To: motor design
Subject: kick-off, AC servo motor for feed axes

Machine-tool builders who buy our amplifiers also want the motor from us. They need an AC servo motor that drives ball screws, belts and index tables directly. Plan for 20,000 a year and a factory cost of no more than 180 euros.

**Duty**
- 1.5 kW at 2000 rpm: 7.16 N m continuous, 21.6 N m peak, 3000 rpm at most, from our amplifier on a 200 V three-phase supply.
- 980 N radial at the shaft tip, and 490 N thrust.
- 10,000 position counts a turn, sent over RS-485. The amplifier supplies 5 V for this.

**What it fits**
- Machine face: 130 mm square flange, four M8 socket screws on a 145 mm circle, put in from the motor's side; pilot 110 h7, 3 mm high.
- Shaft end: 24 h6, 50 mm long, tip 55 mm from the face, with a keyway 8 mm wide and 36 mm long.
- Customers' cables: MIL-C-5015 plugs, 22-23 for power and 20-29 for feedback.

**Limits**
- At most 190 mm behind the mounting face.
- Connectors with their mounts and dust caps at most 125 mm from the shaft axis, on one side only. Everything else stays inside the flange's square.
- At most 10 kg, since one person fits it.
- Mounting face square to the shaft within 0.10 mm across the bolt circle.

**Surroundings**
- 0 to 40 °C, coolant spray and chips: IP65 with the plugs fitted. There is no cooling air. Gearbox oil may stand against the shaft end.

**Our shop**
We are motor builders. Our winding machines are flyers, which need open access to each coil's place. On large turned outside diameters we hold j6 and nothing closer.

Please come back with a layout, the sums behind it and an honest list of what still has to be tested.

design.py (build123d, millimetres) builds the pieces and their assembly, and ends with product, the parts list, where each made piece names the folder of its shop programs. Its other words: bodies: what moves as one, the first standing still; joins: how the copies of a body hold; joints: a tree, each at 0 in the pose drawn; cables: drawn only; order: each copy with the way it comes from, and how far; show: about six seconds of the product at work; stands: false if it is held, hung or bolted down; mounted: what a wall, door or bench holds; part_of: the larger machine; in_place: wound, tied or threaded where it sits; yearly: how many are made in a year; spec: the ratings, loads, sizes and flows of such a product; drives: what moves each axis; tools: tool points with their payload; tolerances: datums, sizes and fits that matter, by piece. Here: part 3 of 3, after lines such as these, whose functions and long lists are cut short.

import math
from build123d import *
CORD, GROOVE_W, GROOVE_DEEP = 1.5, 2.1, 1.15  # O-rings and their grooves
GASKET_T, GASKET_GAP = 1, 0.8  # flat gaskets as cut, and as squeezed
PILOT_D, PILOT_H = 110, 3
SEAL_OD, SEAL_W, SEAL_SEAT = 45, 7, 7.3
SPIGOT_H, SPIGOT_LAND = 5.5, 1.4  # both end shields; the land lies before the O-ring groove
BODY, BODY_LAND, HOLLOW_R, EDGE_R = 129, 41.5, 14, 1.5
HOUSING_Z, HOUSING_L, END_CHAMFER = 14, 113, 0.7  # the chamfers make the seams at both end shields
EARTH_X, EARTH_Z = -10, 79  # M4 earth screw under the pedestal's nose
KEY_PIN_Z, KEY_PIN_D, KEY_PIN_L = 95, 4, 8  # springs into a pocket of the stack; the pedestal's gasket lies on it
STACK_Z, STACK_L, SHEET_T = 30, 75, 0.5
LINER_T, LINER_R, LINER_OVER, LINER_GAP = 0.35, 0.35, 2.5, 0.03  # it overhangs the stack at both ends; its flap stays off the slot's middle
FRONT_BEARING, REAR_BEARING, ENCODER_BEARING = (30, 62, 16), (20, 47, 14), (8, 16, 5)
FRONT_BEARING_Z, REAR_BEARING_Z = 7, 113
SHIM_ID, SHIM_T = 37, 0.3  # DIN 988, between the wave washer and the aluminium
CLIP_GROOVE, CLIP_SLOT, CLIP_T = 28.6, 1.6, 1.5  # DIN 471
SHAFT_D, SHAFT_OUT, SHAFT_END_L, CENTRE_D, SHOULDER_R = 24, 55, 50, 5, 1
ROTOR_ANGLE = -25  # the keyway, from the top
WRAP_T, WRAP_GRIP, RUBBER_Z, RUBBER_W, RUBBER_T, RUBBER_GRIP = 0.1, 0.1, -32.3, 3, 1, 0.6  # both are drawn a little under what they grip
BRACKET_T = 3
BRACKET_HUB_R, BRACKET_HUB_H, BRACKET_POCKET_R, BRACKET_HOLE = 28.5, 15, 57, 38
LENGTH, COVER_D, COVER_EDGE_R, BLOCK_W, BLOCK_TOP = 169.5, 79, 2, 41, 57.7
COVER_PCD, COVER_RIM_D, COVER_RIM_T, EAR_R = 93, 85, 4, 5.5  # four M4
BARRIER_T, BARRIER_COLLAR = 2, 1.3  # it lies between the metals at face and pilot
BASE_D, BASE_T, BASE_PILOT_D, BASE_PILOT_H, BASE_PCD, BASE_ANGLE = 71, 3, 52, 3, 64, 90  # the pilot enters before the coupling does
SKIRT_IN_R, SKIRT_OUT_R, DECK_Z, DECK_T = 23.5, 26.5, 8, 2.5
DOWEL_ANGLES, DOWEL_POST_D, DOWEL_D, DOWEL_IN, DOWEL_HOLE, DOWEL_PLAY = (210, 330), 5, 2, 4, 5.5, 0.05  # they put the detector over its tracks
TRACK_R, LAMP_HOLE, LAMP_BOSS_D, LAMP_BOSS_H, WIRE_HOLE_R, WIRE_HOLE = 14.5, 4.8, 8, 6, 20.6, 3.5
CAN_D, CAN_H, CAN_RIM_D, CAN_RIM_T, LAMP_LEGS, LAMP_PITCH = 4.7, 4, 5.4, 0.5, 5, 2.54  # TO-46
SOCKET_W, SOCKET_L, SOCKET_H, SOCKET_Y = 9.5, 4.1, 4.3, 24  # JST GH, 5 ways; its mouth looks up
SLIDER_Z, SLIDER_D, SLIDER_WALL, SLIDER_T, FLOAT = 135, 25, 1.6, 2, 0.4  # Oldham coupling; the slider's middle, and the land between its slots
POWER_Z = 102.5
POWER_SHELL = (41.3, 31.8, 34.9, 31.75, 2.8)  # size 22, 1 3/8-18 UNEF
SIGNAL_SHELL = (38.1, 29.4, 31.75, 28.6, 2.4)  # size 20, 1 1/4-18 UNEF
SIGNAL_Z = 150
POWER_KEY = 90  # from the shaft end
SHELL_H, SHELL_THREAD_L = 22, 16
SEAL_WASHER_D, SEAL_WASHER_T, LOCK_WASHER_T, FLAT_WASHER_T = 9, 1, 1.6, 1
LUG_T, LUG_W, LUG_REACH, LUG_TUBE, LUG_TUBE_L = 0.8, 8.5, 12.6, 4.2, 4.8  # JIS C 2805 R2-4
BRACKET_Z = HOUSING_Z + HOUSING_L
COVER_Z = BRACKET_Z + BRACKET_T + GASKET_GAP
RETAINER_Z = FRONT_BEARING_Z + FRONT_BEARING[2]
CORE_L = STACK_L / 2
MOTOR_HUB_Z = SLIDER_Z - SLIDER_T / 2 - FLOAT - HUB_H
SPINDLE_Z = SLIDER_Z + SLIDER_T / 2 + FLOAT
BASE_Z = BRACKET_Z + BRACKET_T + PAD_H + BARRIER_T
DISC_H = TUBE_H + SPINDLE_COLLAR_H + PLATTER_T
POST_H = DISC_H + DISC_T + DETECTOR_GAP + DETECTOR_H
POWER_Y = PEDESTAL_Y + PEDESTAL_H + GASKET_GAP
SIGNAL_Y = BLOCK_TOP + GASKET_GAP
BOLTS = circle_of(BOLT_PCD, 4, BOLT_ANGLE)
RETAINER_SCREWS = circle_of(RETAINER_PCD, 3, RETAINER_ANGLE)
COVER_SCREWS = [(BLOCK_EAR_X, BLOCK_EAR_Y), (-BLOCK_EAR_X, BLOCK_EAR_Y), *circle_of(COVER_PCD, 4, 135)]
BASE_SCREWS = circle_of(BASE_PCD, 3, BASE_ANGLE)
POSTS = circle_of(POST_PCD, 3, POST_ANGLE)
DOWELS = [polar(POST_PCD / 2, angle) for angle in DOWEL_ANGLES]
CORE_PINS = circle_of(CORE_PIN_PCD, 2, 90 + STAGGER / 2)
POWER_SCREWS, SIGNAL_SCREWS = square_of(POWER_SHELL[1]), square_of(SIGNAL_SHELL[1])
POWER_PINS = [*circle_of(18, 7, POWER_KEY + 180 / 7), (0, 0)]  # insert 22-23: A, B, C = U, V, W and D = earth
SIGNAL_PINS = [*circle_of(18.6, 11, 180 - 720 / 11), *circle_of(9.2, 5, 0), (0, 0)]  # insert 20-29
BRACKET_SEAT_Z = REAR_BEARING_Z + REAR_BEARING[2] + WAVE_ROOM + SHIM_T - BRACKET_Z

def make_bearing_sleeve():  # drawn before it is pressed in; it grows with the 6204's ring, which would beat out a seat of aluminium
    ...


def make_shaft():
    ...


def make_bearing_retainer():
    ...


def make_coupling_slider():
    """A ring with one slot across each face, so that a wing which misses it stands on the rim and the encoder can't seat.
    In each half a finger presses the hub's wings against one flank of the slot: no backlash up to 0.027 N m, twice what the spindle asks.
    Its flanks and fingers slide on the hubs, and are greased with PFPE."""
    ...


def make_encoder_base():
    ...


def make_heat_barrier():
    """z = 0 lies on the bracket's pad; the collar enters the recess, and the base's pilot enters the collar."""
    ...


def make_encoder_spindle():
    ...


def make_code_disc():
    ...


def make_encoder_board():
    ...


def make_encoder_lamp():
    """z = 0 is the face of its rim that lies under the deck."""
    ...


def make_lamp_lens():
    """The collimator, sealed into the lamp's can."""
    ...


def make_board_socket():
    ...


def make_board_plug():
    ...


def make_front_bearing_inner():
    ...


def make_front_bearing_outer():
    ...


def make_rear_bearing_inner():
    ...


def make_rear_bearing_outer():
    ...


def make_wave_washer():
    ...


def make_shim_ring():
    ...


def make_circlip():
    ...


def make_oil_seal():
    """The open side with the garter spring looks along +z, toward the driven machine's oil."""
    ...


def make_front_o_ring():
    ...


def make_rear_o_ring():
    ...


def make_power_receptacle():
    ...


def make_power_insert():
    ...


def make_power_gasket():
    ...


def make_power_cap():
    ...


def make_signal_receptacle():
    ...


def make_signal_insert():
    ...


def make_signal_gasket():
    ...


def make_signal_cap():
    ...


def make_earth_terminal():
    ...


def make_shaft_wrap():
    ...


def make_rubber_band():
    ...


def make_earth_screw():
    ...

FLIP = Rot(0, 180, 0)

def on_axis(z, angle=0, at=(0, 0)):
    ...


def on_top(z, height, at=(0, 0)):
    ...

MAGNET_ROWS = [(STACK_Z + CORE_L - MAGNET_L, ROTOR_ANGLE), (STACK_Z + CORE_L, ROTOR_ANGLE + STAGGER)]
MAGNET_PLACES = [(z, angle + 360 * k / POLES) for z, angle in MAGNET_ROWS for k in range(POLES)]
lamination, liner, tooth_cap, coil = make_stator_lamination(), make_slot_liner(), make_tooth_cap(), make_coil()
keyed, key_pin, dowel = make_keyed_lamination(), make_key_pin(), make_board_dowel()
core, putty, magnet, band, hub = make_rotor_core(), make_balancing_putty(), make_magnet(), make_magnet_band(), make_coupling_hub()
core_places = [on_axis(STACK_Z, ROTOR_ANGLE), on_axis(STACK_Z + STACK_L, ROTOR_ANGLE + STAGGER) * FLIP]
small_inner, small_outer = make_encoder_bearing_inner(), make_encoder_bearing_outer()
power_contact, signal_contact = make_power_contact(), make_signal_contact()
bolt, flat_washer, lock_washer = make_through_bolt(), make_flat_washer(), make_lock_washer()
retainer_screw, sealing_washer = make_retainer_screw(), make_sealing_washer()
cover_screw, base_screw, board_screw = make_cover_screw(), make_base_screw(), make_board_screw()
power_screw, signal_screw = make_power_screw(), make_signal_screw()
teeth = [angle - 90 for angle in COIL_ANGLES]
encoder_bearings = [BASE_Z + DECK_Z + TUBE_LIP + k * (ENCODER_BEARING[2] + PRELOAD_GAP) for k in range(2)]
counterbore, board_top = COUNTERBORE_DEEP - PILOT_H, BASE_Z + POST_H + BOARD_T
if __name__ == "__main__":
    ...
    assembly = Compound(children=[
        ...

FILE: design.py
        *[place * liner for a in teeth for place in (on_axis(STACK_Z - LINER_OVER, a), on_axis(STACK_Z + STACK_L + LINER_OVER, a) * FLIP)],  # Slot liner
        *[on_axis(STACK_Z, a) * FLIP * tooth_cap for a in teeth],  # Tooth cap
        *[on_axis(STACK_Z + STACK_L, a) * tooth_cap for a in teeth],  # Tooth cap
        *[on_axis(STACK_Z, a) * coil for a in teeth],  # Coil
        on_axis(0, ROTOR_ANGLE) * make_shaft(),  # Shaft-1
        *[place * core for place in core_places],  # Rotor core
        *[core_places[0] * Pos(*p, CORE_L + KEY_PIN_L / 2) * key_pin for p in CORE_PINS],  # Key pin
        *[place * putty for place in core_places],  # Balancing putty
        *[on_axis(z, a) * magnet for z, a in MAGNET_PLACES],  # Magnet
        *[on_axis(z, a) * band for z, a in MAGNET_ROWS],  # Magnet band
        on_axis(FRONT_BEARING_Z) * make_front_bearing_inner(),  # Front bearing inner-1
        on_axis(FRONT_BEARING_Z) * make_front_bearing_outer(),  # Front bearing outer-1
        on_axis(FRONT_BEARING_Z - CLIP_T) * make_circlip(),  # Circlip-1
        on_axis(RETAINER_Z) * make_bearing_retainer(),  # Bearing retainer-1
        *[on_axis(counterbore, at=p) * FLIP * sealing_washer for p in RETAINER_SCREWS],  # Sealing washer
        *[on_axis(counterbore - SEAL_WASHER_T, at=p) * FLIP * retainer_screw for p in RETAINER_SCREWS],  # Retainer screw
        on_axis(SEAL_W - PILOT_H) * FLIP * make_oil_seal(),  # Oil seal-1
        on_axis(HOUSING_Z + SPIGOT_LAND + GROOVE_W / 2) * make_front_o_ring(),  # Front O-ring-1
        on_axis(BRACKET_Z - SPIGOT_LAND - GROOVE_W / 2) * make_rear_o_ring(),  # Rear O-ring-1
        on_axis(BRACKET_Z - BRACKET_HUB_H) * make_bearing_sleeve(),  # Bearing sleeve-1
        on_axis(REAR_BEARING_Z) * make_rear_bearing_inner(),  # Rear bearing inner-1
        on_axis(REAR_BEARING_Z) * make_rear_bearing_outer(),  # Rear bearing outer-1
        on_axis(REAR_BEARING_Z + REAR_BEARING[2]) * make_wave_washer(),  # Wave washer-1
        on_axis(BRACKET_Z + BRACKET_SEAT_Z - SHIM_T) * make_shim_ring(),  # Shim ring-1
        *[on_axis(BRACKET_Z + BRACKET_T, at=p) * flat_washer for p in BOLTS],  # Flat washer
        *[on_axis(BRACKET_Z + BRACKET_T + FLAT_WASHER_T, at=p) * lock_washer for p in BOLTS],  # Lock washer
        *[on_axis(BRACKET_Z + BRACKET_T + FLAT_WASHER_T + LOCK_WASHER_T, at=p) * bolt for p in BOLTS],  # Through bolt
        on_axis(MOTOR_HUB_Z, ROTOR_ANGLE) * hub,  # Coupling hub-1
        on_axis(SLIDER_Z, ROTOR_ANGLE) * make_coupling_slider(),  # Coupling slider-1
        on_axis(SPINDLE_Z, ROTOR_ANGLE + 90) * hub,  # Coupling hub-2
        on_axis(BASE_Z - BARRIER_T) * make_heat_barrier(),  # Heat barrier-1
        on_axis(BASE_Z) * make_encoder_base(),  # Encoder base-1
        *[on_axis(BASE_Z + BASE_T, at=p) * base_screw for p in BASE_SCREWS],  # Base screw
        *[on_axis(z) * small_inner for z in encoder_bearings],  # Encoder bearing inner
        *[on_axis(z) * small_outer for z in encoder_bearings],  # Encoder bearing outer
        on_axis(SPINDLE_Z, ROTOR_ANGLE + 90) * make_encoder_spindle(),  # Encoder spindle-1
        on_axis(BASE_Z + DISC_H) * make_code_disc(),  # Code disc-1
        on_axis(BASE_Z + DECK_Z, at=(TRACK_R, 0)) * make_encoder_lamp(),  # Encoder lamp-1
        on_axis(BASE_Z + DECK_Z + CAN_H, at=(TRACK_R, 0)) * make_lamp_lens(),  # Lamp lens-1
        *[on_axis(BASE_Z + POST_H - DOWEL_IN, at=p) * dowel for p in DOWELS],  # Board dowel
        on_axis(BASE_Z + POST_H) * make_encoder_board(),  # Encoder board-1
        *[on_axis(board_top, at=p) * board_screw for p in POSTS],  # Board screw
        on_axis(board_top, at=(0, SOCKET_Y)) * make_board_socket(),  # Board socket-1
        on_axis(board_top, at=(0, SOCKET_Y)) * make_board_plug(),  # Board plug-1
        *[on_axis(COVER_Z + COVER_RIM_T, at=p) * cover_screw for p in COVER_SCREWS],  # Cover screw
        on_top(EARTH_Z, BODY / 2, (0, -EARTH_X)) * Rot(0, 0, 180) * make_earth_terminal(),  # Earth terminal-1
        on_top(EARTH_Z, BODY / 2 + LUG_T, (0, -EARTH_X)) * make_earth_screw(),  # Earth screw-1
        on_top(POWER_Z, POWER_Y - GASKET_GAP) * make_power_gasket(),  # Power gasket-1
        on_top(POWER_Z, POWER_Y) * Rot(0, 0, POWER_KEY) * make_power_receptacle(),  # Power receptacle-1
        on_top(POWER_Z, POWER_Y) * make_power_insert(),  # Power insert-1
        *[on_top(POWER_Z, POWER_Y, p) * power_contact for p in POWER_PINS],  # Power contact
        *[on_top(POWER_Z, POWER_Y + POWER_SHELL[4], p) * power_screw for p in POWER_SCREWS],  # Power screw
        on_top(POWER_Z, POWER_Y + SHELL_H) * make_power_cap(),  # Power cap-1
        on_top(SIGNAL_Z, BLOCK_TOP) * make_signal_gasket(),  # Signal gasket-1
        on_top(SIGNAL_Z, SIGNAL_Y) * make_signal_receptacle(),  # Signal receptacle-1
        on_top(SIGNAL_Z, SIGNAL_Y) * make_signal_insert(),  # Signal insert-1
        *[on_top(SIGNAL_Z, SIGNAL_Y, p) * signal_contact for p in SIGNAL_PINS],  # Signal contact
        *[on_top(SIGNAL_Z, SIGNAL_Y + SIGNAL_SHELL[4], p) * signal_screw for p in SIGNAL_SCREWS],  # Signal screw
        on_top(SIGNAL_Z, SIGNAL_Y + SHELL_H) * make_signal_cap(),  # Signal cap-1
        on_axis(-SHAFT_OUT) * make_shaft_wrap(),  # Shaft wrap-1
        on_axis(RUBBER_Z) * make_rubber_band(),  # Rubber band-1
    ])
